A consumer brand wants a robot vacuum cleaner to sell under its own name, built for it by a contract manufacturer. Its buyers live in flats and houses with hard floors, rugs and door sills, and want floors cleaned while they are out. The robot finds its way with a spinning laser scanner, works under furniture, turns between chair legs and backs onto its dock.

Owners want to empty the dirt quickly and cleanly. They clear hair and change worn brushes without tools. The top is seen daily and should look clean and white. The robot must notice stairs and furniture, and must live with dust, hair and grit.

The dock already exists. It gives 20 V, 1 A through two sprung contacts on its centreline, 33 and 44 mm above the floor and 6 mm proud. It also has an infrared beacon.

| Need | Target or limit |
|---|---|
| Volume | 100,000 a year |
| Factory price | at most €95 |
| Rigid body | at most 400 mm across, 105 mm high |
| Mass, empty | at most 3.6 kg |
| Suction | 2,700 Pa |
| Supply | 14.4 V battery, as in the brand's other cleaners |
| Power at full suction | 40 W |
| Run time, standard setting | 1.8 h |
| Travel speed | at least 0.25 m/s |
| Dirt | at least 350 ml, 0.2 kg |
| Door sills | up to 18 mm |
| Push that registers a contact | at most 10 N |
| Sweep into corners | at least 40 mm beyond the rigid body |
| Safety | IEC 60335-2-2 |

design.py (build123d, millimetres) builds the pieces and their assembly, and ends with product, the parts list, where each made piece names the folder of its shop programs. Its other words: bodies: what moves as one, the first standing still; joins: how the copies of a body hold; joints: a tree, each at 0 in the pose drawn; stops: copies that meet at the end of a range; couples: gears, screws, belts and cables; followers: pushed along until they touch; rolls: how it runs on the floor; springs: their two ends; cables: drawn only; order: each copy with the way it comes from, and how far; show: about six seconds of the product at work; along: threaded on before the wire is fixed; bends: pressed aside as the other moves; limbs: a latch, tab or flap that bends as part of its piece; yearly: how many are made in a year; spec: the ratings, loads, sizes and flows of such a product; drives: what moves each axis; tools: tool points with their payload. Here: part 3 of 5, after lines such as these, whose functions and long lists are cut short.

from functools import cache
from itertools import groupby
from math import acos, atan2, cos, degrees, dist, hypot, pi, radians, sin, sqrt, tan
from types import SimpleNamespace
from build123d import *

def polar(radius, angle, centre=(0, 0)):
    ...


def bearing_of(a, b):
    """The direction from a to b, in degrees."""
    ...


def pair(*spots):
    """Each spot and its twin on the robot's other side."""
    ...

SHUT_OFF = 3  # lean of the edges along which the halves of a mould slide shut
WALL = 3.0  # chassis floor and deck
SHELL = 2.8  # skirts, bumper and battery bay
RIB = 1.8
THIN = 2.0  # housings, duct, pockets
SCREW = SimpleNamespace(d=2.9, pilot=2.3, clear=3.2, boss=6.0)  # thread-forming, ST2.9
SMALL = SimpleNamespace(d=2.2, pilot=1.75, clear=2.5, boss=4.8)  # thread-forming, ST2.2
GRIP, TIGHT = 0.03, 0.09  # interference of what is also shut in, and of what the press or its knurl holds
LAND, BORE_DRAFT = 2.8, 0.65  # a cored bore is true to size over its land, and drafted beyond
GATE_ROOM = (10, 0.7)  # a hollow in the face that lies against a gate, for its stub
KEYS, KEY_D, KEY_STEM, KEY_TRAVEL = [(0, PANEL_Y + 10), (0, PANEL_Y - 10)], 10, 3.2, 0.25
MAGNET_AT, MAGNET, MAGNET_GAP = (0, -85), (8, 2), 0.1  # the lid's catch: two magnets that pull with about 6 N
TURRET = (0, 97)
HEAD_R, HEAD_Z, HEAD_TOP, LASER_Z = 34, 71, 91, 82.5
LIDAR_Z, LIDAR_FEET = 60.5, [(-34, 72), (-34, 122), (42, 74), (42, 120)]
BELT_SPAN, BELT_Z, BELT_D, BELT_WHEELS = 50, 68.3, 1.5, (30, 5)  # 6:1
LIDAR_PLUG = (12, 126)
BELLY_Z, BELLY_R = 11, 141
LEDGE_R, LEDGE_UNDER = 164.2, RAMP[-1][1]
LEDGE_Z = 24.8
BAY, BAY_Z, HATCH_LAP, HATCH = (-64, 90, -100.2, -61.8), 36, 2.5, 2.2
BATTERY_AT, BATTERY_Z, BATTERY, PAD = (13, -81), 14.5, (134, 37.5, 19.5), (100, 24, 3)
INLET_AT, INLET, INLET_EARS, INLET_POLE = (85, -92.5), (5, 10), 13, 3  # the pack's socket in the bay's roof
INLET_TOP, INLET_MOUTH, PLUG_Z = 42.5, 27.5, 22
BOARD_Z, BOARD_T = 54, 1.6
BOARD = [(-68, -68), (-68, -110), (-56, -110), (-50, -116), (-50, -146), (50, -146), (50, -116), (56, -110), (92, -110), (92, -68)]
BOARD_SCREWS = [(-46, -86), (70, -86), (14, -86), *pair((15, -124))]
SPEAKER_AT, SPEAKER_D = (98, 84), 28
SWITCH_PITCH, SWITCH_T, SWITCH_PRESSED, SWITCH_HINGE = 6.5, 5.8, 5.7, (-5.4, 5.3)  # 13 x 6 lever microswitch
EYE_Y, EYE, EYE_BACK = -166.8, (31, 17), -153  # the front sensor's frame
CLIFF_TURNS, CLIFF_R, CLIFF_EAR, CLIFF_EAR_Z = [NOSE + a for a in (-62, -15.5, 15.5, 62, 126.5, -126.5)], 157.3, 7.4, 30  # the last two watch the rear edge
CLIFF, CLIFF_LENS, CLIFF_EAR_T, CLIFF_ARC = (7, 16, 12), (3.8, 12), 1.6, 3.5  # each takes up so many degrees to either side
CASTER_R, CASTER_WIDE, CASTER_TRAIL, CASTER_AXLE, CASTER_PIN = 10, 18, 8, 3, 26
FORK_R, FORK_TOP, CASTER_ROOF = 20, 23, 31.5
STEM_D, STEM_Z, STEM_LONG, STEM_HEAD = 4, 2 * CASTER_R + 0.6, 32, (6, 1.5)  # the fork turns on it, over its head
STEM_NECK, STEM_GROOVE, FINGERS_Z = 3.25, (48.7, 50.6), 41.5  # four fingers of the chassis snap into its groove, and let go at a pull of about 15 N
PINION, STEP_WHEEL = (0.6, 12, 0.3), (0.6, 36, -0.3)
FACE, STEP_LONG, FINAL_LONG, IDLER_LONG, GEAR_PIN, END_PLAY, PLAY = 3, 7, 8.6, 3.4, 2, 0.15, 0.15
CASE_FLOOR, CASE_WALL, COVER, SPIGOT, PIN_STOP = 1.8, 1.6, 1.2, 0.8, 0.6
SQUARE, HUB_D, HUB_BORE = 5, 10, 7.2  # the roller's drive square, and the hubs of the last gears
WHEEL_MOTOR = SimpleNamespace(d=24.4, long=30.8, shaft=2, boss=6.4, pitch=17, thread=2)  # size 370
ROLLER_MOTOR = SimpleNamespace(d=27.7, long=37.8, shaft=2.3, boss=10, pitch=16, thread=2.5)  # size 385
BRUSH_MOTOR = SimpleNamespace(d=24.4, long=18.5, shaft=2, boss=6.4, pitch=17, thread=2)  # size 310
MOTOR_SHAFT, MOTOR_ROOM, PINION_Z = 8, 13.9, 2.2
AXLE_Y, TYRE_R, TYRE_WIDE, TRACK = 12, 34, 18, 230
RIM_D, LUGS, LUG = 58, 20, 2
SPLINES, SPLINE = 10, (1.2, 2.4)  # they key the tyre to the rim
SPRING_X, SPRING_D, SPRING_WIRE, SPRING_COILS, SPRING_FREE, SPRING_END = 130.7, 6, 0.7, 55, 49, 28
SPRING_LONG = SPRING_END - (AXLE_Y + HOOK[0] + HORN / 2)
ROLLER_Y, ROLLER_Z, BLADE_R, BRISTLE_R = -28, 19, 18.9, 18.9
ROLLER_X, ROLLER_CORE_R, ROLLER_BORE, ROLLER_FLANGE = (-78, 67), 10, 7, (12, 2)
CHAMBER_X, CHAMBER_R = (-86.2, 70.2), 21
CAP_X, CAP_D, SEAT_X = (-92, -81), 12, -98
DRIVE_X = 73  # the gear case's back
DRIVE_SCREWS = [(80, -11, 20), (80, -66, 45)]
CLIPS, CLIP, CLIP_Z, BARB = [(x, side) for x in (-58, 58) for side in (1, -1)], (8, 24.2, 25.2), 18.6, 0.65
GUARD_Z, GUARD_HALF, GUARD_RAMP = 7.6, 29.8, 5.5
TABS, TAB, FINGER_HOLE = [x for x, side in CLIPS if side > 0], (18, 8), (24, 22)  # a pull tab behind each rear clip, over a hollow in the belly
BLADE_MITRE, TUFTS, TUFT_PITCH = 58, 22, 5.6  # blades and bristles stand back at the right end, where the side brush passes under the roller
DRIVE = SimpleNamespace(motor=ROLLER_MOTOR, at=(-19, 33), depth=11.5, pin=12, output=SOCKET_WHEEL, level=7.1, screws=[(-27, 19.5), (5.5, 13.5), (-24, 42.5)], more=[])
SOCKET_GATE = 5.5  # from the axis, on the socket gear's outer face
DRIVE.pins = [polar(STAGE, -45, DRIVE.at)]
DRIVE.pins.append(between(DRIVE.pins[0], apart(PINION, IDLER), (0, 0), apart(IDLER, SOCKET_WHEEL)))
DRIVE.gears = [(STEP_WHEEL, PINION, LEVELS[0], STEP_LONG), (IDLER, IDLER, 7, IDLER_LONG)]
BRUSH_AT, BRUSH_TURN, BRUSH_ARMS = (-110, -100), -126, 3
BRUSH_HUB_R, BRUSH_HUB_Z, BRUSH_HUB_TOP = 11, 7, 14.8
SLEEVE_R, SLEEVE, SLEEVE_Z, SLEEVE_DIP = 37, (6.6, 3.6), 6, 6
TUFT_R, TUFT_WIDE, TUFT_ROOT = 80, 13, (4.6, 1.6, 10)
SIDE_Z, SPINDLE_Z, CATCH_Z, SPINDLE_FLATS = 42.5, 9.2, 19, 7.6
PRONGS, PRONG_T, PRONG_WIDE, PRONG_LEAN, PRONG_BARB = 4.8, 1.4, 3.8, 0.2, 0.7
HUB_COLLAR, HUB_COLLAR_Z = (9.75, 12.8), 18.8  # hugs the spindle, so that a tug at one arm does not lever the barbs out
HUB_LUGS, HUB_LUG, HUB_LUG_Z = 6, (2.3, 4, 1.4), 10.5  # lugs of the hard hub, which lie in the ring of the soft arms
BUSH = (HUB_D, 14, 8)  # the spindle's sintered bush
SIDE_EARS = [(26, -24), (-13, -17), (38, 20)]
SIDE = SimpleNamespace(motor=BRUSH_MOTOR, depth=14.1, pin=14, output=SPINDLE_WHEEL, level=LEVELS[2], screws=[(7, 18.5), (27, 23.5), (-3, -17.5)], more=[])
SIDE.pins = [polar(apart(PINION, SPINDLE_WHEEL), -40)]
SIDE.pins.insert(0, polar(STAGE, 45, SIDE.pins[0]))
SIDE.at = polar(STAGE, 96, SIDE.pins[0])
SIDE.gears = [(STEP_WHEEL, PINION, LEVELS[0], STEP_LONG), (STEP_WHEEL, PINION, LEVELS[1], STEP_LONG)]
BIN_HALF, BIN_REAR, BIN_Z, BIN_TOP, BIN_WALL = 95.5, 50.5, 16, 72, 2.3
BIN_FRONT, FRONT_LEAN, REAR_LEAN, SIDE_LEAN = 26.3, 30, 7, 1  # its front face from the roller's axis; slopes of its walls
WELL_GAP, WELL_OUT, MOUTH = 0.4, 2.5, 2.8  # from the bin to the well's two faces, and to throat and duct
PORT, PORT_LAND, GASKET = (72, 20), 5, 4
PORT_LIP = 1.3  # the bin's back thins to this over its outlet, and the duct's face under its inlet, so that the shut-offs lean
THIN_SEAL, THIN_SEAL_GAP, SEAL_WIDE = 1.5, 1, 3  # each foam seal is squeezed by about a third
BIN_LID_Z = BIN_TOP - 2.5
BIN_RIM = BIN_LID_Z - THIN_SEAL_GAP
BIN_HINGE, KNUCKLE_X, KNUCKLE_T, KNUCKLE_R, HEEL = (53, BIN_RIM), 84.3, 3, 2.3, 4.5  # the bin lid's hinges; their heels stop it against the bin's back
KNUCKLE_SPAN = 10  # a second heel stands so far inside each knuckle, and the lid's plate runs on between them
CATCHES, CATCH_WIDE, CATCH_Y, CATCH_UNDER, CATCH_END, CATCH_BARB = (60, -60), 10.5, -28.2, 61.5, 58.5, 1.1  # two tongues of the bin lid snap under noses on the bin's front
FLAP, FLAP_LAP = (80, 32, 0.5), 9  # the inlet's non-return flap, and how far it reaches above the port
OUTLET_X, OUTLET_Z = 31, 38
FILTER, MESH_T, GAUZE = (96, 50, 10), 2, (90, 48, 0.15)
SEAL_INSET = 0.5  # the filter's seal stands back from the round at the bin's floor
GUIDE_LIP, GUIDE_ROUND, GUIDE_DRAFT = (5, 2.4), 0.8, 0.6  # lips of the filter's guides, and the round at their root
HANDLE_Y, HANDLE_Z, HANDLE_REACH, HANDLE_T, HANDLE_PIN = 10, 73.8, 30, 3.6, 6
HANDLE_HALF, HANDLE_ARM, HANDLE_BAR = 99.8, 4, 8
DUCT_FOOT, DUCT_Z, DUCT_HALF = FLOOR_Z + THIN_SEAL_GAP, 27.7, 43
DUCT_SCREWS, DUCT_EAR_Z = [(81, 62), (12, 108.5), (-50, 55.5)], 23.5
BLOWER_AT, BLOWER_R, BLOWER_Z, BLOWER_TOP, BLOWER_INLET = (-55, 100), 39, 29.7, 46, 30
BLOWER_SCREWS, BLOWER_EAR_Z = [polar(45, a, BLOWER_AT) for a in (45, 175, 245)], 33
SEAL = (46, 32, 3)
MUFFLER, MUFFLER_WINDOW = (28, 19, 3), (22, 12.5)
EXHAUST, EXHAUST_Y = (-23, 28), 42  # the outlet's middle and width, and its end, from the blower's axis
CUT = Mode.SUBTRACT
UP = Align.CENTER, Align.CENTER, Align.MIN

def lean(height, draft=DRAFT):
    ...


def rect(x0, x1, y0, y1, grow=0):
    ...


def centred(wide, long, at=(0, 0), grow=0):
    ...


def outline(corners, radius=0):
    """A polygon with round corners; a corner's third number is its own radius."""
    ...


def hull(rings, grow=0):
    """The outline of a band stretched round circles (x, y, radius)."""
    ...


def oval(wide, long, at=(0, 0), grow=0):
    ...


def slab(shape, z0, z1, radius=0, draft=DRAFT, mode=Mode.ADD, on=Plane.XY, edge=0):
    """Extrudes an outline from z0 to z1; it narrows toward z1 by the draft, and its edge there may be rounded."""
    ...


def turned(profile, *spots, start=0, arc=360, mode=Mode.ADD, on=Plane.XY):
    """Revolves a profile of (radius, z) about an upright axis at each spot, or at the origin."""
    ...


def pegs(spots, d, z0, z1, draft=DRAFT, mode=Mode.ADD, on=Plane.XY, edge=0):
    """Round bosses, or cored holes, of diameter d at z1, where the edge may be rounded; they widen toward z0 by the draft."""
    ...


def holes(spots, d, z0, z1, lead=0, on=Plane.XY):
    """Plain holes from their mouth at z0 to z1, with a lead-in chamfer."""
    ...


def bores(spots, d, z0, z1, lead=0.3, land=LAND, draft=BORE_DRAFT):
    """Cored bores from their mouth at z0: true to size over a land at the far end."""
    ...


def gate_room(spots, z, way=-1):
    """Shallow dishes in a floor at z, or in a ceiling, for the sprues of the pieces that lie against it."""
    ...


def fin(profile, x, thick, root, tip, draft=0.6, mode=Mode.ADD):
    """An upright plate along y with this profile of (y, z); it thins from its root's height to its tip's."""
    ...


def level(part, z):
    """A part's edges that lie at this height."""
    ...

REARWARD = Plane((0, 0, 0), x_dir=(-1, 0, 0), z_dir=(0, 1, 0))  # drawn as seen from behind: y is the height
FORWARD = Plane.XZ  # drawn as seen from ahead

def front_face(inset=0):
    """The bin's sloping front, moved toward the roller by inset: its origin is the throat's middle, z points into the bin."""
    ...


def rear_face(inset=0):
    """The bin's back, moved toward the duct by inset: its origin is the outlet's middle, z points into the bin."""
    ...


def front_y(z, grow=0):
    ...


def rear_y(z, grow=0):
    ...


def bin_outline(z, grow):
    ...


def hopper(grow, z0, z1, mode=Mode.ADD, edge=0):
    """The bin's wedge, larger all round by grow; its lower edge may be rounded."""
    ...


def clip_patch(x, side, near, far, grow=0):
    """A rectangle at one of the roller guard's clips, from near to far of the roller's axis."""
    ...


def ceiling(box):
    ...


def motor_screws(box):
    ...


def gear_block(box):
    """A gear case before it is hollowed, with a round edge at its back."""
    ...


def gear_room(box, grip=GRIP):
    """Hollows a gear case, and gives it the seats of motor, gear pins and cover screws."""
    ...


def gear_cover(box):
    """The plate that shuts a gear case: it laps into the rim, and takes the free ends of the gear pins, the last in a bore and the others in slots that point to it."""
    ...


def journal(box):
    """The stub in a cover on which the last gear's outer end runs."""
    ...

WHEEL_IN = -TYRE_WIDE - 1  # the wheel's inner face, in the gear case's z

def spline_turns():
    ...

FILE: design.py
def make_tyre():
    """Two rows of lugs, half a pitch apart. It is stretched on the wheel, and drawn nearly as it sits"""
    z0, z1, pitch = WHEEL_IN + 1, -1, 360 / LUGS
    with BuildPart() as tyre:
        for z, phase in ((z0, 0), ((z0 + z1) / 2, pitch / 2)):
            with BuildSketch(Plane.XY.offset(z)):
                Circle(TYRE_R)
                Circle(RIM_D / 2 - 0.15, mode=CUT)
                with PolarLocations(TYRE_R, LUGS, phase):
                    Polygon((-LUG, -1.4), (0.1, -2.1), (0.1, 2.1), (-LUG, 1.4), align=None, mode=CUT)
            extrude(amount=(z1 - z0) / 2)
        for turn in spline_turns():
            slab(centred(2 * SPLINE[0], SPLINE[1] - 0.2, (RIM_D / 2, 0)), z0, z1, draft=0, mode=CUT, on=Plane.XY.rotated((0, 0, turn)))
    return tyre.part


def make_wheel_spring():
    with BuildPart() as spring:
        Cylinder(SPRING_D / 2, SPRING_LONG, align=UP)
        Cylinder(SPRING_D / 2 - SPRING_WIRE, SPRING_LONG, align=UP, mode=CUT)
    return spring.part


# ---------------------------------------------------------------- main roller
@cache
def make_roller_case():
    with BuildPart() as case:
        gear_block(DRIVE)
        for (x, y, z), inward in zip(DRIVE_SCREWS, (-8, 10)):  # slotted feet
            u, v = y - ROLLER_Y, z - ROLLER_Z
            slab(rect(*sorted((u - inward * 0.45, u + inward)), v, v + WALL, lean(DRIVE_X + DRIVE.depth - x, 0.6)), DRIVE.depth, 0.5, draft=0.6)
            slab(hull([(u, x - DRIVE_X, SCREW.clear / 2), (u, -2, SCREW.clear / 2 + 0.15)]), -v - WALL - 0.1, -v + 0.1, draft=0, mode=CUT, on=FORWARD)
        gear_room(DRIVE, grip=0.02)  # the glass-filled seats bear less stretch
        pegs([(0, 0)], 22.4, CASE_FLOOR - 0.5, CASE_FLOOR + 4.5, draft=1.5)  # seat of the socket's ball bearing (6800)
        bores([(0, 0)], 19 - GRIP, CASE_FLOOR + 4.5, CASE_FLOOR, lead=0.4, land=2.2, draft=1)
        holes([(0, 0)], 14, 0, CASE_FLOOR)
    return case.part


def make_roller_case_cover():
    with BuildPart() as cover:
        gear_cover(DRIVE)
        journal(DRIVE)
        r, z, deep = SOCKET_GATE, ceiling(DRIVE), GATE_ROOM[1]  # a groove in which the stub of the socket gear's gate runs round
        turned([(r - 2, z), (r + 2, z), (r + 2 - deep, z + deep), (r - 2 + deep, z + deep)], mode=CUT)
    return cover.part


ROLLER_LONG = ROLLER_X[1] - ROLLER_X[0]
SLOT_FOOT, SLOT_NECK, SLOT_R = 3.6, 1.8, (6.8, 8.3)


def tee(play, tip):
    """The foot and stem that slide in one of the core's slots; the stem ends at radius tip."""
    foot, neck = SLOT_FOOT / 2 - play, SLOT_NECK / 2 - play
    side = [(SLOT_R[0] + play, foot), (SLOT_R[1] - play, foot), (SLOT_R[1] - play, neck), (tip, neck)]
    return side + [(r, -w) for r, w in reversed(side)]

@cache
def roller_section():
    with BuildSketch() as section:
        Circle(ROLLER_CORE_R)
        Rectangle(ROLLER_BORE, ROLLER_BORE, mode=CUT)
        with PolarLocations(0, 6):
            Polygon(*tee(0, ROLLER_CORE_R + 1), align=None, mode=CUT)
    return section.face()


def make_roller_core():
    with BuildPart() as core:
        extrude(roller_section(), ROLLER_LONG)
    return core.part


def blade_section():
    side = [*tee(0.05, ROLLER_CORE_R)[:4], (BLADE_R, 0.5)]
    return side + [(r, -w) for r, w in reversed(side)]


def make_roller_blade():
    with BuildPart() as blade:
        slab(blade_section(), 0, ROLLER_LONG, draft=0)
        split(bisect_by=Plane((SLOT_R[0], 0, 0), z_dir=(-sin(radians(BLADE_MITRE)), 0, cos(radians(BLADE_MITRE)))))
    return blade.part


def make_bristle_strip():
    with BuildPart() as strip:
        slab(tee(0.05, ROLLER_CORE_R + 0.5), 0, ROLLER_LONG, draft=0)
        with Locations(Location((ROLLER_CORE_R, 0, ROLLER_LONG - TUFT_PITCH * (TUFTS + 1) / 2), (0, 90, 0))), GridLocations(TUFT_PITCH, 0, TUFTS, 1):
            Cone(0.8, 1.7, BRISTLE_R - ROLLER_CORE_R, align=UP)
    return strip.part


def roller_plug():
    """A flange that is welded on the core's end, with a square spigot; z points away from the core."""
    radius, thick = ROLLER_FLANGE
    turned([(0, 0), (radius, 0), (radius - 0.05, thick), (0, thick)])
    slab(centred(ROLLER_BORE, ROLLER_BORE, grow=-0.05), 0, -7.5)
    slab(centred(ROLLER_BORE, ROLLER_BORE, grow=-0.05 - lean(7.5)), -7.5, -8, draft=40)
    pegs([(0, 0)], 4, -8, 0, mode=CUT)


def make_drive_plug():
    neck = DRIVE_X - ROLLER_X[1]
    with BuildPart() as plug:
        roller_plug()
        pegs([(0, 0)], 7.2, ROLLER_FLANGE[1], neck)
        slab(centred(SQUARE, SQUARE, grow=-0.03), neck, neck + 5, draft=BORE_DRAFT)
        pegs([(0, 0)], 2, 0, neck + 3.5, mode=CUT)
    return plug.part


def make_idle_plug():
    shoulder = ROLLER_X[0] - CAP_X[1] + 0.3
    with BuildPart() as plug:
        roller_plug()
        turned([(0, 1), (2.7, 1), (2.7, shoulder), (2 + GRIP / 2, shoulder), (2 + GRIP / 2, shoulder + 3.7), (1.7, shoulder + 4), (0, shoulder + 4)])  # takes a 684 bearing
        pegs([(0, 0)], 1.5, 0, shoulder + 2, mode=CUT)
    return plug.part


def make_roller_cap():
    long, half = CAP_X[1] - CAP_X[0], CAP_D / 2
    with BuildPart() as cap:
        slab(hull([(0, 0, half), *[(x, y, 1) for x, y in pair((half - 1, 1 - half))]]), 0, long, draft=BORE_DRAFT)
        bores([(0, 0)], 9 - TIGHT, 0, 4.3)
        pegs([(0, 0)], 7, 4.3, 5, draft=5, mode=CUT)
        pegs([(0, 0)], 8.6, long, 6.6, mode=CUT)
    return cap.part


LIP_Y = ROLLER_Y + 18.5


def under_barbs(top, mode=CUT):
    """The windows that let the mould out from under the barbs of the guard's clips."""
    for x, side in CLIPS:
        window = [(CLIP[2], GUARD_Z), (CLIP[2] + 1.3, GUARD_Z), (CLIP[2] + 1.3 - lean(top - GUARD_Z, SHUT_OFF), top), (CLIP[2], top)]
        fin([(ROLLER_Y + side * y, z) for y, z in window], x, CLIP[0], GUARD_Z, top, SHUT_OFF, mode)


def over_tabs(mode=CUT):
    """The guard's rim is open over its two pull tabs."""
    for x in TABS:
        slab(rect(x - TAB[0] / 2, x + TAB[0] / 2, ROLLER_Y + GUARD_HALF - 2, ROLLER_Y + GUARD_HALF + TAB[1]), GUARD_Z + THIN, BELLY_Z, draft=0, mode=mode)


def make_roller_guard():
    x0, x1, top = CHAMBER_X[0] - 2.8, DRIVE_X - 0.8, GUARD_Z + THIN
    y0, y1, tongue = ROLLER_Y - GUARD_HALF, ROLLER_Y + GUARD_HALF, CAP_D / 2 + THIN
    with BuildPart() as guard:
        slab([(x1, y0), (x1, y1), (x0, y1), (x0, ROLLER_Y + tongue), (SEAT_X - THIN, ROLLER_Y + tongue), (SEAT_X - THIN, ROLLER_Y - tongue), (x0, ROLLER_Y - tongue), (x0, y0)], BELLY_Z, GUARD_Z, 2, draft=3)
        slab([(y0 - 0.1, BELLY_Z - 0.55), (y0 + GUARD_RAMP, GUARD_Z), (y0 - 0.1, GUARD_Z)], x0, x1, draft=0, mode=CUT, on=Plane.YZ)  # rides up on sills and rug edges
        slab(rect(x0, x1, y0 + 2.7, y1, -1.6), BELLY_Z, top, 0.5, draft=2, mode=CUT)
        for x, side in CLIPS:
            slab(clip_patch(x, side, CLIP[1], CLIP[2] + 1.5, 0.5), BELLY_Z, top, draft=0, mode=CUT)
        for x in TABS:
            slab([(y1 - 1, GUARD_Z), (y1 + TAB[1] - 2, GUARD_Z), (y1 + TAB[1], GUARD_Z + 1), (y1 + TAB[1], top), (y1 - 1, top)], x - TAB[0] / 2, x + TAB[0] / 2, draft=0, on=Plane.YZ)
        over_tabs()
        slab(rect(ROLLER_X[0] - 2.8, ROLLER_X[1] + 2.8, ROLLER_Y - 17.2, ROLLER_Y + 17.2), GUARD_Z, top, 1, draft=0, mode=CUT)
        # Saddle and end stop of the roller's cap
        slab(rect(CAP_X[0] + 2, CAP_X[0] + 4, ROLLER_Y - 5, ROLLER_Y + 5), top, ROLLER_Z - CAP_D / 2)
        slab(rect(CAP_X[1] - 3, CAP_X[1] - 1, ROLLER_Y - 5, ROLLER_Y + 5), top - 1, ROLLER_Z - CAP_D / 2)
        slab(rect(CAP_X[0] - 2.1, CAP_X[0] - 0.05, ROLLER_Y - 4.5, ROLLER_Y + 4.5), top, ROLLER_Z + 1)
        # Four clips, each over a window that lets the mould out; their ramps let go at a pull of about 9 N each
        for x, side in CLIPS:
            hook = [(CLIP[1], top), (CLIP[2], top), (CLIP[2] + 0.1, CLIP_Z - 0.03), (CLIP[2] + BARB, CLIP_Z + 0.35), (CLIP[2] + BARB, CLIP_Z + 0.8), (CLIP[2] - 0.3, CLIP_Z + 2.6), (CLIP[1] + 0.15, CLIP_Z + 2.6)]
            fin([(ROLLER_Y + side * y, z) for y, z in hook], x, CLIP[0], GUARD_Z, CLIP_Z + 3, SHUT_OFF)
        under_barbs(top)
    return guard.part


LIP = [(0, 0), (5, 0), (5, -1), (1.6, -1), (0.2, -7.4), (-0.7, -7.4), (0, -1)]  # y from its front edge, z from the guard


def make_guard_lip():
    with BuildPart() as lip:
        slab(LIP, 0, ROLLER_LONG, draft=0)
    return lip.part


# ---------------------------------------------------------------- side brush
@cache
def make_side_case():
    with BuildPart() as case:
        gear_block(SIDE)
        for at in SIDE_EARS:
            slab(hull([(*at, 3.5), (*polar(7, bearing_of(at, SIDE.pins[1]), at), 5)]), SIDE.depth, SIDE.depth - WALL, draft=0)
        holes(SIDE_EARS, SCREW.clear, SIDE.depth, SIDE.depth - WALL)
        gear_room(SIDE)
        shoulder = SIDE.level - END_PLAY
        turned([(0, 1), (4.75, 1), (4.6, shoulder), (HUB_BORE / 2 - 0.05, shoulder), (HUB_BORE / 2 - 0.05, shoulder + 2.6), (HUB_BORE / 2 - 0.4, shoulder + 3), (0, shoulder + 3)])  # the spindle's upper journal
        pegs([(0, 0)], 4.6, 0, shoulder + 1.4, mode=CUT)
    return case.part


def make_side_case_cover():
    end = ceiling(SIDE) + BUSH[2]
    with BuildPart() as cover:
        gear_cover(SIDE)
        pegs([(0, 0)], BUSH[1] + 3.6, SIDE.depth, end + 1.4)
        bores([(0, 0)], BUSH[1] - GRIP, ceiling(SIDE), end, lead=0.4, land=2.2, draft=1)
        holes([(0, 0)], HUB_D + 0.6, end, end + 1.4)
    return cover.part


def sleeve_plane(turn):
    """The middle plane of an arm: its origin is the sleeve's end, x points outward and down."""
    return Plane(Rot(0, 0, turn) * Pos(SLEEVE_R, 0, SLEEVE_Z) * Rot(0, SLEEVE_DIP, 0))


BRUSH_TURNS = [360 * k / BRUSH_ARMS for k in range(BRUSH_ARMS)]
HUB_WIDEST = BRUSH_HUB_Z + 1.7


def under_prongs(top, mode=CUT):
    """The windows that let the mould out from under the barbs of the brush's prongs."""
    reach = PRONGS / 2 + PRONG_BARB + 0.05 + lean(CATCH_Z + 0.25 - BRUSH_HUB_Z, SHUT_OFF)
    with BuildPart() as windows:
        slab(centred(2 * reach, PRONG_WIDE + 2 * lean(THIN, SHUT_OFF)), BRUSH_HUB_Z, top, draft=SHUT_OFF)
        slab(centred(PRONGS - 2 * PRONG_LEAN, 2 * PRONG_WIDE), BRUSH_HUB_Z, top, draft=0, mode=CUT)
    add(windows.part, mode=mode)


def hub_block(mode=Mode.ADD):
    """The brush's hub before it is hollowed."""
    outside, (reach, wide, thick) = HUB_COLLAR[1] / 2, HUB_LUG
    turned([(0, BRUSH_HUB_Z), (outside, BRUSH_HUB_Z), (outside + 0.15, HUB_LUG_Z), (outside, HUB_COLLAR_Z), (0, HUB_COLLAR_Z)], mode=mode)
    for k in range(HUB_LUGS):
        slab(centred(2 * reach, wide, (outside, 0)), HUB_LUG_Z, HUB_LUG_Z + thick, mode=mode, on=Plane.XY.rotated((0, 0, 360 * k / HUB_LUGS)))


def make_side_brush():
    """The hard hub, which snaps on the spindle."""
    half, root, bore = PRONGS / 2, BRUSH_HUB_Z + THIN, HUB_COLLAR[0] / 2
    with BuildPart() as brush:
        hub_block()
        with BuildPart(mode=Mode.PRIVATE) as hollow:  # two cheeks across it take the spindle's flats
            turned([(0, root), (bore - 0.1, root), (bore, HUB_COLLAR_Z - 0.4), (bore + 0.4, HUB_COLLAR_Z), (0, HUB_COLLAR_Z)])
            for side in (1, -1):
                slab(centred(2 * BRUSH_HUB_R, RIB, (0, side * (SPINDLE_FLATS / 2 + PLAY + RIB / 2))), root, BRUSH_HUB_TOP, mode=CUT)
        add(hollow.part, mode=CUT)
        with BuildPart(mode=Mode.PRIVATE) as prong:  # two prongs snap into the spindle, and let go at a pull of about 15 N
            foot, tip = half - PRONG_LEAN, CATCH_Z + 2.6
            barb = [(half, CATCH_Z - 0.03), (half + PRONG_BARB, CATCH_Z + 0.25), (half + PRONG_BARB, CATCH_Z + 0.8), (half - 0.1, tip)]
            slab([(foot - PRONG_T, root), (foot, root), *barb, (half - PRONG_T + 0.03, tip)], -PRONG_WIDE, PRONG_WIDE, draft=0, on=FORWARD)
            slab(centred(20, PRONG_WIDE), root, tip, draft=SHUT_OFF, mode=Mode.INTERSECT)
        with PolarLocations(0, 2):
            add(prong.part)
        under_prongs(root)
    return brush.part


def arms_block():
    """The ring and its three sleeves, without the room of hub and tufts."""
    turned([(0, BRUSH_HUB_Z), (HUB_COLLAR[1] / 2, BRUSH_HUB_Z), (BRUSH_HUB_R, HUB_WIDEST), (BRUSH_HUB_R - 0.2, BRUSH_HUB_TOP), (0, BRUSH_HUB_TOP)])
    for turn in BRUSH_TURNS:
        for way in (1, -1):
            slab(rect(BRUSH_HUB_R - 4 - SLEEVE_R, 0, -SLEEVE[0] / 2, SLEEVE[0] / 2), 0, way * SLEEVE[1] / 2, draft=8, on=sleeve_plane(turn))


def make_brush_arms():
    """Soft sleeves, moulded over hub and tufts. They reach beyond the bumper, and fold back along a wall."""
    with BuildPart() as arms:
        arms_block()
        hub_block(CUT)
        add([Rot(0, 0, turn) * make_tuft() for turn in BRUSH_TURNS], mode=CUT)
    return arms.part


@cache
def make_tuft():
    """A bundle of nylon bristles, as it lies on the floor; drawn on the brush's axis."""
    wide, thick, root = TUFT_ROOT
    strands, free = 7, SLEEVE_R + 3
    rows = [(free, wide, SLEEVE_Z - 0.3, thick), (48, 5, 3.9, 1.7), (57, 6.6, 2, 1.6), (68, 9.6, 0.9, 1.3), (TUFT_R, TUFT_WIDE, 0.7, 1.1)]
    with BuildPart() as tuft:
        slab(rect(-root, 3.4, -wide / 2, wide / 2), -thick / 2, thick / 2, draft=0, on=sleeve_plane(0))
        loft([Plane.YZ.offset(x) * outline(centred(w - 0.1, t - 0.1, (0, z))) for x, w, z, t in rows])
        for k in range(1, strands):
            y = TUFT_WIDE * (k / strands - 0.5)
            slab([(51, y * 0.41), (TUFT_R + 1, y - 0.3), (TUFT_R + 1, y + 0.3)], -1, SLEEVE_Z, draft=0, mode=CUT)
    return tuft.part


# ---------------------------------------------------------------- caster; +x is the way in which the roller trails
FORK_TIP, FORK_TIP_R, FORK_WAIST = 3.5, 11.4, 15
FORK_ROUND = 0.9  # in its inside corners
CHEEK = CASTER_WIDE / 2 + 0.4


def fork_cone(inset):
    """An oblique cone under a short drum: its leading side is a ramp of 35 degrees down to the roller."""
    rings = ((CASTER_TRAIL + inset, FORK_TIP + inset, FORK_TIP_R - 0.8 * inset), (0, FORK_WAIST + inset, FORK_R - 0.15 - inset), (0, FORK_TOP, FORK_R - inset))
    loft([Pos(x, 0, z) * Face(Wire.make_circle(radius)) for x, z, radius in rings], ruled=True)


def make_caster_fork():
    roof, near = STEM_Z + 0.2, -STEM_HEAD[0] / 2 - 0.3
    with BuildPart() as fork:
        fork_cone(0)
        with BuildPart(mode=Mode.PRIVATE) as hollow:  # coring
            fork_cone(1.8)
            slab(rect(near - 1.7, FORK_R + 2, -CHEEK - 1.7, CHEEK + 1.7), FORK_TIP, FORK_TOP + 1, 2.7, mode=CUT)
            fillet(hollow.edges(Select.NEW).filter_by_position(Axis.Z, 0, FORK_WAIST + 1.7), FORK_ROUND)
        add(hollow.part, mode=CUT)
        slab(rect(near, FORK_R + 2, -CHEEK, CHEEK), FORK_TIP, roof, FORK_ROUND + 0.4, mode=CUT, edge=FORK_ROUND)
        holes([(0, 0)], STEM_HEAD[0] + 0.1, roof - FORK_ROUND, roof)  # the stem's head lies against the flat
        pegs([(0, 0)], STEM_D + 4, FORK_TOP - 1, CASTER_ROOF)
        bores([(0, 0)], STEM_D + 0.15, CASTER_ROOF, roof, lead=0.4, land=7.5)
        holes([(CASTER_TRAIL, CASTER_R)], CASTER_AXLE - TIGHT, FORK_R, -FORK_R, on=FORWARD)
    return fork.part


def make_caster_roller():
    half = CASTER_WIDE / 2
    with BuildPart() as roller:
        with BuildSketch(Plane.XZ):
            with BuildLine():
                ThreePointArc((CASTER_R - 1.6, -half), (CASTER_R, 0), (CASTER_R - 1.6, half))
                Polyline((CASTER_R - 1.6, half), (0, half), (0, -half), (CASTER_R - 1.6, -half))
            make_face()
        revolve(axis=Axis.Z)
        for way in (1, -1):  # coring and bore
            turned([(3.5, way * half), (3.7, way), (6.5, way), (6.7, way * half)], mode=CUT)
            bores([(0, 0)], CASTER_AXLE + 0.2, way * half, 0, land=3.5)
    return roller.part


def make_caster_stem():
    """Drawn head up; it stands head down in the fork."""
    r, (head, high) = STEM_D / 2, STEM_HEAD
    near, far = (STEM_Z - z for z in STEM_GROOVE)
    with BuildPart() as stem:
        turned([(0, -STEM_LONG), (r - 0.5, -STEM_LONG), (r, 0.9 - STEM_LONG), (r, far), (STEM_NECK / 2, far), (STEM_NECK / 2, near), (r, near), (r, 0), (head / 2, 0), (head / 2, high, 0.4), (0, high)])
    return stem.part


# ---------------------------------------------------------------- bin, duct and seals
FILTER_UP = 4.8  # the filter's middle lies this far above the outlet's
FILTER_SEAT = rear_face().location * Pos(0, FILTER_UP, BIN_WALL + THIN_SEAL_GAP)
MESH_FOOT = -FILTER[1] / 2 - lean(FILTER[2], REAR_LEAN)
LUG_X = KNUCKLE_X + KNUCKLE_T + 0.15
BIN_LID_OPEN = round(180 + REAR_LEAN - degrees(atan2(KNUCKLE_R, HEEL) + acos((BIN_HINGE[0] - rear_y(BIN_RIM)) * cos(radians(REAR_LEAN)) / hypot(KNUCKLE_R, HEEL))), 1)


def port_lip(face, way):
    """Thins a leaning wall from the inside toward its port's top edge (1) or bottom edge (-1)."""
    edge = (face.location * Pos(0, way * PORT[1] / 2, way * PORT_LIP)).position
    slab(centred(PORT[0] + 1, 4, (edge.X, edge.Y - way * 2), lean(11)), edge.Z + way * 11, edge.Z, mode=CUT)


@cache
def make_bin():
    floor, toe = BIN_Z + BIN_WALL, (FILTER_SEAT * Pos(0, MESH_FOOT, FILTER[2] + MESH_T)).position
    with BuildPart() as tub:
        hopper(0, BIN_Z, BIN_RIM, edge=1.5 * BIN_WALL)
        hopper(-BIN_WALL, floor, BIN_RIM, mode=CUT, edge=BIN_WALL / 2)
        for face in (front_face(), rear_face()):
            slab(centred(*PORT), -0.3, BIN_WALL + 0.3, draft=0, mode=CUT, on=face)
        port_lip(rear_face(), 1)
        # Guides of full height; the mesh's two wedges bear on their lips and press the filter on its seal
        for side in (1, -1):
            x, ends = OUTLET_X + side * (FILTER[0] / 2 + 0.15), []
            for z in (floor - 0.5, BIN_RIM):
                less, lip = lean(z - floor + 0.5, GUIDE_DRAFT), toe.Y + lean(toe.Z - floor + 0.5, GUIDE_DRAFT)
                inner, outer, edge, back = x + side * less, x + side * (2.2 - less), x + side * (less - GUIDE_LIP[0]), rear_y(z, -0.5)
                ends.append(Pos(0, 0, z) * outline([(outer, back), (inner, back), (inner, lip - less, GUIDE_ROUND), (edge, lip - less), (edge, lip - GUIDE_LIP[1] + less), (outer, lip - GUIDE_LIP[1] + less)]))
            loft(ends, ruled=True)
            outside = tub.edges(Select.NEW).filter_by(lambda edge: abs(edge.center().X - OUTLET_X) > FILTER[0] / 2 + 1.5 or edge.center().Y < toe.Y - GUIDE_LIP[1] + 0.3)
            fillet(outside.filter_by_position(Axis.Z, floor - 0.1, BIN_RIM - 1), BIN_WALL / 2)
        gate_room([(OUTLET_X, toe.Y + MESH_T)], floor)
        # Lugs of the lid's hinges, and two noses for each of its catches
        y, z = BIN_HINGE
        for side in (1, -1):
            fin([(rear_y(z, -1), z), (y + KNUCKLE_R - 0.1, z), (y + 1.5, z - 1.6), (rear_y(z - 6, -1), z - 6)], side * LUG_X, KNUCKLE_T, z, z - 6)
            with Locations((side * LUG_X, y, z)):
                Cylinder(KNUCKLE_R, KNUCKLE_T, rotation=(0, 90, 0))
        holes([BIN_HINGE], GEAR_PIN + 0.2, BIN_HALF, -BIN_HALF, on=Plane.YZ)
        for x in (x + side * (CATCH_WIDE / 2 - 1.5) for x in CATCHES for side in (1, -1)):
            fin([(CATCH_Y + 0.2, z), (CATCH_Y + 0.3, CATCH_UNDER), (front_y(CATCH_UNDER, -1), CATCH_UNDER), (front_y(z, -1), z)], x, RIB, z, CATCH_UNDER)
    return tub.part


def over_barbs(foot, mode=CUT):
    """The windows that let the mould out over the barbs of the bin lid's catches."""
    front, back = CATCH_Y - 0.15, CATCH_Y + CATCH_BARB + 0.05
    for x in CATCHES:
        fin([(front, foot), (back + lean(foot - CATCH_UNDER + 0.3, SHUT_OFF), foot), (back + lean(BIN_TOP - CATCH_UNDER + 0.3, SHUT_OFF), BIN_TOP), (front, BIN_TOP)], x, CATCH_WIDE, BIN_TOP, foot, SHUT_OFF, mode)


def make_bin_lid():
    """It is hinged at the back, lies with its seal on the bin's rim, and carries the handle."""
    y, z = BIN_HINGE
    with BuildPart() as lid:
        slab(bin_outline(BIN_LID_Z, 0), BIN_LID_Z, BIN_TOP, draft=0)
        for rib in (front_y(BIN_RIM) + 6.5, HANDLE_Y + 10):
            slab(centred(2 * BIN_HALF - 16, 1.5, (0, rib)), BIN_LID_Z + 0.5, BIN_LID_Z - 4)
        for side in (1, -1):
            knuckle = [(BIN_REAR - 1, BIN_TOP), (BIN_REAR - 1, BIN_LID_Z), (y - KNUCKLE_R, BIN_LID_Z), (y - KNUCKLE_R + 0.05, z - KNUCKLE_R, 2), (y + HEEL, z - KNUCKLE_R), (y + HEEL + 0.1, BIN_TOP)]
            heels = sorted((side * KNUCKLE_X, side * (KNUCKLE_X - KNUCKLE_SPAN)))
            for x in heels:
                fin(knuckle, x, KNUCKLE_T, BIN_TOP, z - KNUCKLE_R)
            slab(rect(*heels, BIN_REAR - 1, y + HEEL), BIN_LID_Z, BIN_TOP, draft=0)
            holes([BIN_HINGE], GEAR_PIN - GRIP / 2, side * BIN_HALF, side * (KNUCKLE_X - KNUCKLE_T), on=Plane.YZ)
            slab(hull([(HANDLE_Y, HANDLE_Z, 2), (HANDLE_Y - 4, BIN_TOP - 1, 0.5), (HANDLE_Y + 4, BIN_TOP - 1, 0.5)]), side * (BIN_HALF - BIN_WALL), side * (BIN_HALF - 0.1), draft=0, on=Plane.YZ)
        holes([(HANDLE_Y, HANDLE_Z)], GEAR_PIN + 0.2, BIN_HALF, -BIN_HALF, on=Plane.YZ)
        for x in CATCHES:  # a finger pulls each tongue's end forward with about 10 N
            slab(rect(x - CATCH_WIDE / 2 - 3, x + CATCH_WIDE / 2 + 3, CATCH_Y - 1.9, front_y(BIN_LID_Z) + 1), BIN_LID_Z, BIN_TOP, 0.8, draft=0)
        over_barbs(BIN_LID_Z)
        for x in CATCHES:
            barb = [(CATCH_Y, CATCH_UNDER - 0.05), (CATCH_Y + CATCH_BARB, CATCH_UNDER - 0.05), (CATCH_Y + CATCH_BARB, CATCH_UNDER - 0.6), (CATCH_Y - 0.1, CATCH_END)]
            fin([(CATCH_Y - 0.15, BIN_LID_Z), *barb, (CATCH_Y - 1.2, CATCH_END), (CATCH_Y - 1.4, BIN_LID_Z)], x, CATCH_WIDE, BIN_TOP, CATCH_END, SHUT_OFF)
    return lid.part


def make_bin_lid_seal():
    with BuildPart() as seal:
        for grow, mode in ((0, Mode.ADD), (-SEAL_WIDE, CUT)):
            slab(bin_outline(BIN_RIM, grow), 0, THIN_SEAL, draft=0, mode=mode)
    return seal.part


def make_inlet_flap():
    """Glued along its top edge inside the bin. The air lifts it; when the blower stops, it lies on the sloping wall and keeps the dirt in."""
    with BuildPart() as flap:
        slab(centred(*FLAP[:2]), 0, FLAP[2], 2, draft=0)
    return flap.part


def make_bin_handle():
    """A flat bail, drawn about its pins. Its arms lie outside the lugs on the bin's lid."""
    half, inner, bar = HANDLE_HALF, HANDLE_HALF - HANDLE_ARM, HANDLE_BAR - HANDLE_REACH
    with BuildPart() as handle:
        for way in (1, -1):
            slab([(-half, 0), (-half, -HANDLE_REACH, 10), (half, -HANDLE_REACH, 10), (half, 0)], 0, way * HANDLE_T / 2, draft=2)
            slab(rect(-inner, inner, bar, 10, lean(HANDLE_T / 2, 2)), way * HANDLE_T / 2, 0, 6, draft=2, mode=CUT)
        with Locations(*pair((half - HANDLE_ARM / 2, 0))):
            Cylinder(HANDLE_T / 2 + 0.2, HANDLE_ARM + 0.2, rotation=(0, 90, 0))
        holes([(0, 0)], GEAR_PIN - GRIP / 2, half + 1, -half - 1, on=Plane.YZ)
    return handle.part


def make_filter():
    """Pleated paper in a frame; z points into the bin."""
    wide, high, deep = FILTER
    pleats, pitch = 22, (wide - 4) / 22
    with BuildPart() as cassette:
        slab(centred(wide, high), 0, deep, draft=0)
        slab(centred(wide, high, grow=-2), 0, deep, draft=0, mode=CUT)
        zigzag = [((k / 2 - pleats / 2) * pitch, 1 + (deep - 3) * (k % 2)) for k in range(2 * pleats + 1)]
        slab(zigzag + [(x, z + 1) for x, z in reversed(zigzag)], 2 - high / 2, high / 2 - 2, draft=0, on=FORWARD)
    return cassette.part


def make_filter_seal():
    with BuildPart() as seal:
        slab(centred(*FILTER[:2], grow=-SEAL_INSET), 0, THIN_SEAL, 1, draft=0)
        slab(centred(*FILTER[:2], grow=-SEAL_INSET - SEAL_WIDE), 0, THIN_SEAL, 1, draft=0, mode=CUT)
    return seal.part


def make_mesh_screen():
    """The grid that carries the gauze. A wedge on each side edge slides down behind the lip of its guide."""
    wide, high = FILTER[:2]
    top = high / 2 - 2.5
    with BuildPart() as screen:
        with BuildSketch():
            edge = [(wide / 2 - GUIDE_ROUND, MESH_FOOT), (wide / 2, MESH_FOOT + 5), (wide / 2, high / 2)]
            Polygon(*edge, *[(-x, y) for x, y in reversed(edge)], align=None)
            with GridLocations(7.5, 7.5, 12, 6):
                Rectangle(6.3, 6.3, mode=CUT)
        extrude(amount=MESH_T)
        crest = MESH_T + lean(top - MESH_FOOT, REAR_LEAN + GUIDE_DRAFT)
        for side in (1, -1):
            fin([(MESH_FOOT, MESH_T), (top + 0.3, MESH_T), (top, crest)], side * ((wide - RIB) / 2 - GUIDE_ROUND), RIB, MESH_T, crest)
    return screen.part


def make_filter_gauze():
    with BuildPart() as gauze:
        slab(centred(*GAUZE[:2]), 0, GAUZE[2], draft=0)
    return gauze.part


def make_port_gasket():
    with BuildPart() as gasket:
        slab(centred(*PORT, grow=PORT_LAND), 0, GASKET, 2, draft=0)
        slab(centred(*PORT), 0, GASKET, 1, draft=0, mode=CUT)
    return gasket.part


DUCT_LEFT, DUCT_RIGHT = OUTLET_X + DUCT_HALF - 8, OUTLET_X - DUCT_HALF + 8
DUCT_PLAN = [(DUCT_RIGHT, 38, 8), (DUCT_LEFT, 38, 8), (DUCT_LEFT, 70, 8), (*BLOWER_AT, 25)]


def duct_body(inset, mode=Mode.ADD):
    """A funnel behind the bin that flattens and sweeps under the blower; inset 0 is its outside."""
    foot, top = DUCT_FOOT - bool(inset), OUTLET_Z + PORT[1] / 2 + PORT_LAND + 1
    left, right, radius = DUCT_LEFT, DUCT_RIGHT, THIN - inset / 2
    with BuildPart() as channel:
        slab(hull(DUCT_PLAN, -inset), foot, DUCT_Z - inset, edge=1.5 * radius)
    with BuildPart() as funnel:
        slab(rect(right - 8, left + 8, 30, 76, -inset - 0.4), foot, top, 6 - inset)
        slab([(30, foot), (76 - inset, foot), (76 - inset, DUCT_Z - inset - 1), (58 - inset / 2, top - inset, 2 * radius), (30, top - inset)], right - 9, left + 9, draft=0, mode=Mode.INTERSECT, on=Plane.YZ)
        fillet(funnel.edges(Select.NEW).filter_by_position(Axis.Y, 52, 80) - level(funnel, foot), 1.5 * radius)
    with BuildPart() as body:
        for lump in (channel, funnel):  # both end at the bin's back
            with BuildPart() as faced:
                add(lump.part)
                slab(centred(200, 120), -inset, 40, draft=0, mode=CUT, on=rear_face(MOUTH))
                fillet(faced.edges(Select.NEW) - level(faced, foot), radius)
        if not inset:  # a round where the funnel's slope runs into the channel's top
            toe, above = (76 - (76 - 58) * (z - DUCT_Z + 1) / (top - DUCT_Z + 1) for z in (DUCT_Z, DUCT_Z + 3))
            slab([(toe, DUCT_Z, THIN), (above, DUCT_Z + 3), (above - 1, DUCT_Z - 1), (toe + 3, DUCT_Z - 1), (toe + 3, DUCT_Z)], right - 2, left, draft=0, on=Plane.YZ)
    add(body.part, mode=mode)


@cache
def make_duct():
    with BuildPart() as duct:
        duct_body(0)
        pegs(DUCT_SCREWS, SCREW.boss + 4, DUCT_FOOT, DUCT_EAR_Z)
        for at in DUCT_SCREWS:
            slab(hull([(*at, 0.8), (*polar(10, bearing_of(at, (OUTLET_X - 30, 75)), at), 0.8)]), DUCT_FOOT, DUCT_EAR_Z - 1)
        duct_body(THIN, CUT)
        pegs(DUCT_SCREWS, SCREW.boss + 0.4, DUCT_FOOT, DUCT_EAR_Z - WALL, mode=CUT)
        holes(DUCT_SCREWS, SCREW.clear, DUCT_EAR_Z, DUCT_EAR_Z - WALL)
        slab(centred(*PORT), 0.3, -THIN - 0.3, draft=0, mode=CUT, on=rear_face(MOUTH))
        port_lip(rear_face(MOUTH), -1)
        holes([BLOWER_AT], BLOWER_INLET, DUCT_Z, DUCT_Z - THIN)
    return duct.part


def duct_seal_edges():
    """The outer and the inner edge of the seal between the duct's foot and the floor."""
    edges = []
    for grow in (0.2, -0.3 - SEAL_WIDE):
        with BuildSketch() as foot:
            add(hull(DUCT_PLAN, grow))
            Polygon(*rect(-200, 200, 0, rear_y(DUCT_FOOT, MOUTH - grow)), align=None, mode=CUT)
        edges.append(foot.face())
    return edges


def make_duct_seal():
    with BuildPart() as seal:
        for edge, mode in zip(duct_seal_edges(), (Mode.ADD, CUT)):
            slab(edge, 0, THIN_SEAL, draft=0, mode=mode)
    return seal.part


def make_blower_seal():
    with BuildPart() as seal:
        Cylinder(SEAL[0] / 2, SEAL[2], align=UP)
        Cylinder(SEAL[1] / 2, SEAL[2], align=UP, mode=CUT)
    return seal.part


def make_exhaust_foam():
    """A collar that deadens the blast between the blower's mouth and the grille."""
    with BuildPart() as foam:
        slab(centred(*MUFFLER[:2]), 0, MUFFLER[2], 1, draft=0)
        slab(centred(*MUFFLER_WINDOW), 0, MUFFLER[2], 1, draft=0, mode=CUT)
    return foam.part


def make_battery_pad():
    with BuildPart() as pad:
        slab(centred(*PAD[:2]), 0, PAD[2], 2, draft=0)
    return pad.part


def make_main_board():
    with BuildPart() as board:
        slab(BOARD, 0, BOARD_T, 1.5, draft=0)
        holes(BOARD_SCREWS, SCREW.clear, 0, BOARD_T)
    return board.part


# ---------------------------------------------------------------- bought units
def motor_can(motor):
    """A brushed motor's can; its face lies on z = 0 and its shaft points to +z."""
    r, end = motor.d / 2, -motor.long
    with BuildPart() as can:
        turned([(0, end), (r - 0.5, end), (r - 0.5, end + 2.5), (r, end + 2.5), (r, 0, 0.9), (motor.boss / 2, 0), (motor.boss / 2, 1.6), (0, 1.6)])
        holes([(0, 0)], motor.shaft + 0.04, 1.6, end)
        holes(pair((motor.pitch / 2, 0)), motor.thread, 0, -3)
        with Locations(*[(0, side * r * 0.66, end - 1) for side in (1, -1)]):
            Box(2.4, 0.4, 2)  # terminals
    return can.part


def motor_rotor(motor, tail=0):
    r, end = motor.shaft / 2, -motor.long - tail
    with BuildPart() as rotor:
        turned([(0, end), (r, end), (r, MOTOR_SHAFT - 0.2), (r - 0.2, MOTOR_SHAFT), (0, MOTOR_SHAFT)])
        if tail:
            turned([(0, end), (5, end), (5, end + 2), (0, end + 2)])  # the encoder's magnet
    return rotor.part


def make_wheel_motor():
    return motor_can(WHEEL_MOTOR)


def make_wheel_rotor():
    return motor_rotor(WHEEL_MOTOR, 4.6)


def make_wheel_encoder():
    """Hall board on the motor's terminals, with its six-pole socket."""
    face = -WHEEL_MOTOR.long
    with BuildPart() as board:
        turned([(2, face), (11.5, face), (11.5, face - 1.2), (2, face - 1.2)])
        for side in (1, -1):
            slab(centred(2.4, 0.4, (0, side * WHEEL_MOTOR.d * 0.33)), face, face - 2, draft=0, mode=CUT)
        slab(centred(4, 10, (8, 0)), face - 1.2, face - 4.6, draft=0)
        slab(centred(1.5, 3, (-6.4, 0)), face - 1.2, face - 4, draft=0)
    return board.part


def make_roller_motor():
    return motor_can(ROLLER_MOTOR)


def make_roller_rotor():
    return motor_rotor(ROLLER_MOTOR)


def make_brush_motor():
    return motor_can(BRUSH_MOTOR)


def make_brush_rotor():
    return motor_rotor(BRUSH_MOTOR)


def make_blower():
    """Volute with its inlet below, three feet, and the brushless motor's plate and driver on top."""
    z0, z1, wall = BLOWER_Z, BLOWER_TOP, 1.5
    x, wide = EXHAUST
    feet = [(a - BLOWER_AT[0], b - BLOWER_AT[1]) for a, b in BLOWER_SCREWS]
    with BuildPart() as blower:
        turned([(0, z0), (BLOWER_R, z0, 3), (BLOWER_R, z1, 5), (0, z1)])
        slab(centred(wide - 0.4, z1 - z0 - 0.4, (-x, (z0 + z1) / 2)), 0, EXHAUST_Y, 2, draft=0, on=REARWARD)
        for at in feet:
            slab(hull([(*at, 3.6), (at[0] * 0.8, at[1] * 0.8, 5)]), BLOWER_EAR_Z, BLOWER_EAR_Z + WALL, draft=0)
        holes(feet, SCREW.clear, BLOWER_EAR_Z, BLOWER_EAR_Z + WALL)
        turned([(0, z0 + wall), (BLOWER_R - wall, z0 + wall, 1.5), (BLOWER_R - wall, z1 - wall, 3.5), (0, z1 - wall)], mode=CUT)
        slab(centred(wide, z1 - z0, (-x, (z0 + z1) / 2), -wall - 0.4), 0, EXHAUST_Y, 1, draft=0, mode=CUT, on=REARWARD)
        holes([(0, 0)], BLOWER_INLET, z0, z0 + wall)
        pegs([(0, 0)], 44, z1, z1 + 1.2, draft=0)
        slab([polar(r, a + turn) for turn in (0, 120, 240) for r, a in ((21, -14), (21, 14), (10, 60))], z1 + 1.2, z1 + 2.4, 1.5, draft=0)
        pegs([(0, 0)], 8, z1 - 4, z1 + 5, draft=0)
        slab(centred(5, 10, (-17, 0)), z1 + 1.2, z1 + 5.5, draft=0)  # socket
        holes([(0, 0)], 3.05, z1 - 4, z1 + 4)
    return blower.part


def make_impeller():
    z0, z1 = BLOWER_Z + 2.2, BLOWER_TOP - 4.2
    with BuildPart() as impeller:
        turned([(0, z1 - 5), (11, z1 - 5, 1), (11.5, z1 - 1), (29, z1 - 1), (29, z1), (1.5, z1), (1.5, BLOWER_TOP + 3.8), (0, BLOWER_TOP + 3.8)])
        turned([(BLOWER_INLET / 2, z0), (29, z0 + 2.5), (29, z0 + 3.3), (BLOWER_INLET / 2, z0 + 0.8)])
        with BuildPart(mode=Mode.PRIVATE) as blade:
            slab([polar(16, 0), polar(22, 22), polar(28.6, 38), polar(28.6, 40), polar(22, 25), polar(16, 4)], z0, z1 - 0.5, draft=0)
            turned([(BLOWER_INLET / 2, z0 - 1), (29, z0 - 1), (29, z0 + 2.9), (BLOWER_INLET / 2, z0 + 0.4)], mode=CUT)
        with PolarLocations(0, 9):
            add(blade.part)
    return impeller.part


LIDAR_TOP = LIDAR_Z + 5.5  # of its base

def make_lidar_base():
    feet = [(x - TURRET[0], y - TURRET[1]) for x, y in LIDAR_FEET]
    with BuildPart() as base:
        slab(hull([(0, 0, 36), (BELT_SPAN, 0, 14)]), LIDAR_Z, LIDAR_TOP, draft=0)
        for at in feet:
            slab(hull([(*at, 3.2), (at[0] * 0.7, at[1] * 0.5, 5)]), LIDAR_Z, LIDAR_Z + THIN, draft=0)
        holes(feet, SMALL.clear, LIDAR_Z, LIDAR_Z + THIN)
        turned([(0, LIDAR_Z + 1), (12.5, LIDAR_Z + 1), (12.5, LIDAR_TOP + 8), (0, LIDAR_TOP + 8)])  # carries the bearing, and the coil that feeds the head
        pegs([(0, 0)], 28, LIDAR_TOP, LIDAR_TOP + 1, draft=0)
        holes([(0, 0)], 18, LIDAR_TOP + 8, LIDAR_TOP)
        holes([(BELT_SPAN, 0)], 2.1, LIDAR_Z, LIDAR_TOP)
        slab(centred(12, 5, (LIDAR_PLUG[0] - TURRET[0], LIDAR_PLUG[1] - TURRET[1])), LIDAR_Z, LIDAR_Z - 4, draft=0)  # socket
    return base.part


def make_lidar_motor():
    with BuildPart() as motor:
        turned([(0, -12.3), (11.7, -12.3), (11.7, -10), (12.2, -10), (12.2, 0, 0.9), (0, 0)])
        holes([(0, 0)], 2.04, 0, -10)
    return motor.part


def belt_groove(radius):
    with Locations((0, 0, BELT_Z)):
        Torus(radius, BELT_D / 2 + 0.02, mode=CUT)


def make_lidar_pulley():
    with BuildPart() as pulley:
        turned([(0, LIDAR_Z - 9.8), (1, LIDAR_Z - 9.8), (1, BELT_Z - 1.8), (BELT_WHEELS[1] + 0.3, BELT_Z - 1.8), (BELT_WHEELS[1] + 0.3, BELT_Z + 1.8), (0, BELT_Z + 1.8)])
        belt_groove(BELT_WHEELS[1])
    return pulley.part


def make_lidar_head():
    """The turning drum, with the laser's small window and the camera's large one."""
    rim, foot = BELT_WHEELS[0] + 0.3, BELT_Z - 1.8
    with BuildPart() as head:
        turned([(18.5, foot), (rim, foot), (rim, HEAD_Z), (HEAD_R, HEAD_Z), (HEAD_R, HEAD_TOP, 1.2), (0, HEAD_TOP), (0, LIDAR_TOP + 9), (17, LIDAR_TOP + 9), (17, LIDAR_TOP + 8), (18.5, LIDAR_TOP + 8)])
        belt_groove(BELT_WHEELS[0])
        for turn, d in ((0, LENS_D), (-48, 5)):
            holes([(0, LASER_Z)], d, HEAD_R + 1, HEAD_R - 3, on=Plane.YZ.rotated((0, 0, turn)))
    return head.part


LENS_D = 10.5


def make_lidar_lens():
    with BuildPart() as lens:
        turned([(0, 0), (LENS_D / 2, 0), (LENS_D / 2, 2.2), (0, 2.8)])
    return lens.part


def make_lidar_belt():
    rings = [(0, 0, BELT_WHEELS[0]), (BELT_SPAN, 0, BELT_WHEELS[1])]
    path = hull(rings).outer_wire()
    with BuildPart() as belt:
        with BuildSketch(Plane(path @ 0, z_dir=path % 0)):
            Circle(BELT_D / 2)
        sweep(path=path)
    return belt.part


def make_battery():
    """Four 18650 cells, two by two, and their protection board, in a sleeve."""
    long, wide, high = BATTERY
    with BuildPart() as pack:
        slab(oval(wide, high, (0, high / 2)), -long / 2, long / 2, draft=0, on=Plane.YZ)
        fillet(pack.faces().filter_by(Plane.YZ).edges(), 2)
    return pack.part


def make_battery_socket():
    """Three poles in a housing whose flange lies on the bay's roof, and whose two ears spring out under it."""
    roof, side, ear = BAY_Z + SHELL, INLET[1] / 2, INLET_EARS / 2
    with BuildPart() as socket:
        slab(centred(*INLET), INLET_MOUTH, INLET_TOP, draft=0)
        slab(centred(INLET[0], INLET_EARS, grow=1), roof, roof + 1.2, draft=0)
        arm = [(side, INLET_MOUTH), (ear, INLET_MOUTH + 1), (ear, BAY_Z - 3), (ear + 0.6, BAY_Z - 0.4), (ear + 0.6, BAY_Z), (ear, BAY_Z), (ear, roof - 0.4), (ear - 0.8, roof - 0.4), (ear - 0.8, INLET_MOUTH + 1.5), (side, INLET_MOUTH + 1.5)]
        for way in (1, -1):
            slab([(way * y, z) for y, z in arm], -2, 2, draft=0, on=Plane.YZ)
        slab(centred(*INLET, grow=-0.7), INLET_MOUTH, INLET_MOUTH + 6, draft=0, mode=CUT)
    return socket.part


def make_battery_plug():
    with BuildPart() as plug:
        slab(centred(*INLET, grow=-0.2), PLUG_Z, INLET_MOUTH, draft=0)
        slab(centred(*INLET, grow=GRIP / 2 - 0.7), INLET_MOUTH, INLET_MOUTH + 5.8, draft=0)
    return plug.part


def make_speaker():
    r = SPEAKER_D / 2
    with BuildPart() as speaker:
        turned([(r - 2, 0), (r, 0), (r, 1.1), (r - 2.3, 1.1), (r - 2.6, 3.1), (6.75, 3.1), (6.75, 5, 0.5), (0, 5), (0, 0.9), (4.8, 2), (r - 3, 0.6), (r - 2, 0.6)])
        slab(centred(5, 3, (0, -9)), 3.1, 3.8, draft=0)  # terminals
    return speaker.part


def make_cliff_sensor():
    """An infrared pair on a board, in a clear case that stands on the ledge; x points outward."""
    with BuildPart() as sensor:
        slab(centred(*CLIFF[:2]), 0, CLIFF[2], 1.5, draft=0)
        slab(centred(*CLIFF_LENS), 0, LEDGE_UNDER - LEDGE_Z, 0.5, draft=0)
        slab(hull([(-CLIFF_EAR, 0, 2.6), (-2, 0, 3.5)]), CLIFF_EAR_Z - LEDGE_Z, CLIFF_EAR_Z - LEDGE_Z + CLIFF_EAR_T, draft=0)
        holes([(-CLIFF_EAR, 0)], SMALL.clear, 0, CLIFF[2])
    return sensor.part


def make_front_sensor():
    """A distance sensor and the dock beacon's receiver on one board; z points forward."""
    with BuildPart() as sensor:
        slab(centred(*EYE, grow=-0.5), -1.2, 0, 3, draft=0)
        for x, d in ((-6, 7), (6, 5)):
            turned([(0, 0), (d / 2, 0), (d / 2, 5, d / 2 - 0.5), (0, 5)], (x, 0))
        slab(centred(10, 4), -1.2, -5, draft=0)  # socket
    return sensor.part


def make_switch_case():
    with BuildPart() as case:
        slab(rect(-6.4, 6.4, -1.5, 5), 0, SWITCH_T, 0.4, draft=0)
        holes(pair((SWITCH_PITCH / 2, 0)), 2, 0, SWITCH_T)
        holes([SWITCH_HINGE], 1.3, 1.2, SWITCH_T - 1.2)
        with Locations(*[(x, -3.25, SWITCH_T / 2) for x in (-5.08, 0, 5.08)]):
            Box(0.5, 3.5, 1.2)  # terminals
    return case.part


def make_switch_lever():
    with BuildPart() as lever:
        with Locations(Location((*SWITCH_HINGE, SWITCH_T / 2), (0, 0, 12.5))):
            Cylinder(0.6, 3.2)
            with Locations((5.4, 0, 0)):
                Box(10.8, 0.3, 3.2)
    return lever.part


def make_tact_switch():
    with BuildPart() as case:
        slab(centred(6, 6), 0, 3.5, draft=0)
        holes([(0, 0)], 3.6, 3.5, 2 - KEY_TRAVEL)
    return case.part


def make_tact_plunger():
    with BuildPart() as plunger:
        pegs([(0, 0)], 3.5, 2, 5, draft=0)
    return plunger.part


# ---------------------------------------------------------------- standard parts
@cache
def pan_screw(d, long, head, high, point):
    with BuildPart() as screw:
        tip = [(0.1 * d, -long), (d / 2, 0.8 * d - long)] if point else [(0.38 * d, -long), (d / 2, 0.12 * d - long)]
        turned([(0, -long), *tip, (d / 2, 0), (head / 2, 0), (head / 2, 0.55 * high), (0.33 * head, high), (0, high)])
        for turn in (0, 90):
            slab(centred(d, 0.22 * d), high, 0.45 * high, draft=0, mode=CUT, on=Plane.XY.rotated((0, 0, turn)))
    return screw.part


def make_screw():
    return pan_screw(SCREW.d, 9.5, 5.5, 2.4, True)


def make_small_screw():
    return pan_screw(SMALL.d, 6.5, 4.2, 1.8, True)


def make_motor_screw():
    return pan_screw(2, 4, 4, 1.6, False)


def make_roller_motor_screw():
    return pan_screw(2.5, 4, 5, 2.1, False)


@cache
def dowel(d, long):
    with BuildPart() as pin:
        Cylinder(d / 2, long, align=UP)
        chamfer(pin.edges().filter_by(GeomType.CIRCLE), d / 10)
    return pin.part


@cache
def ring(bore, outside, wide):
    with BuildPart() as race:
        Cylinder(outside / 2, wide, align=UP)
        Cylinder(bore / 2, wide, align=UP, mode=CUT)
    return race.part


def make_magnet():
    with BuildPart() as magnet:
        Cylinder(MAGNET[0] / 2, MAGNET[1], align=UP)
    return magnet.part


BEARINGS = {"684": (4, 5.6, 9, 4), "688": (8, 10.6, 16, 5), "6800": (10, 12.9, 19, 5), "6805": (25, 28.8, 37, 7)}  # bore, inner ring, outside, width


def inner_ring(name):
    bore, land, _, wide = BEARINGS[name]
    return ring(bore, land, wide)


def outer_ring(name):
    _, land, outside, wide = BEARINGS[name]
    return ring(land + 0.1, outside, wide)


# ---------------------------------------------------------------- where things stand
X, Y, Z = Vector(1, 0, 0), Vector(0, 1, 0), Vector(0, 0, 1)
OVER = Rot(180, 0, 0)
HANDS = {"left": 1, "right": -1}


def point(place, *at):
    return [round(value, 2) for value in (place * Pos(*at)).position]


def way(direction):
    return [round(value, 3) for value in Vector(direction).normalized()]


def across(x, y, z, hand=1):
    """A frame whose z points out to the robot's left or right, and whose y points up."""
    return Plane((x, y, z), x_dir=Y * hand, z_dir=X * hand).location


def downward(spots, z):
    return [Pos(x, y, z) for x, y, *_ in spots]


def upward(spots, z):
    return [Pos(x, y, z) * OVER for x, y in spots]


def copies(name, count, first=1):
    return [f"{name}-{k}" for k in range(first, first + count)]


def gear_train(joint, on, box, place, wheels, hand=1, turn=0):
    """A gear case in its place. wheels: its gears' copies from the motor to the output; each is turned into mesh with the next."""

    def at(spot, z=0, turn=0):
        return place * Location((hand * spot[0], spot[1], z), (0, 0, turn if hand > 0 else 180 - turn))

    train = SimpleNamespace(joint=joint, on=on, place=place, wheels=wheels, axis=Plane(place).z_dir, gears=[at((0, 0), 0, turn)], ratios=[])
    last, driven = (0, 0), box.output
    for spot, (wheel, pinion, level, _) in reversed([(box.at, (PINION, PINION, PINION_Z, 0)), *zip(box.pins, box.gears)]):
        line, ratio = bearing_of(last, spot), driven[1] / pinion[1]
        turn = line + 180 + 180 / pinion[1] - (turn - line) * ratio
        train.gears.insert(0, at(spot, level, turn))
        train.ratios.insert(0, -ratio)
        last, driven = spot, wheel
    train.shafts = [f"{joint} rotor", *[f"{joint} gear {k + 1}" for k in range(len(box.pins))], joint]
    train.motor = at(box.at, 0, bearing_of(box.at, box.pins[0]) - 90)
    train.motor_screws = [at(spot, CASE_FLOOR) for spot in motor_screws(box)]
    train.pins = [at(spot, PIN_STOP) for spot in box.pins]
    train.screws = [at(spot, box.depth + COVER) for spot in box.screws]
    return train
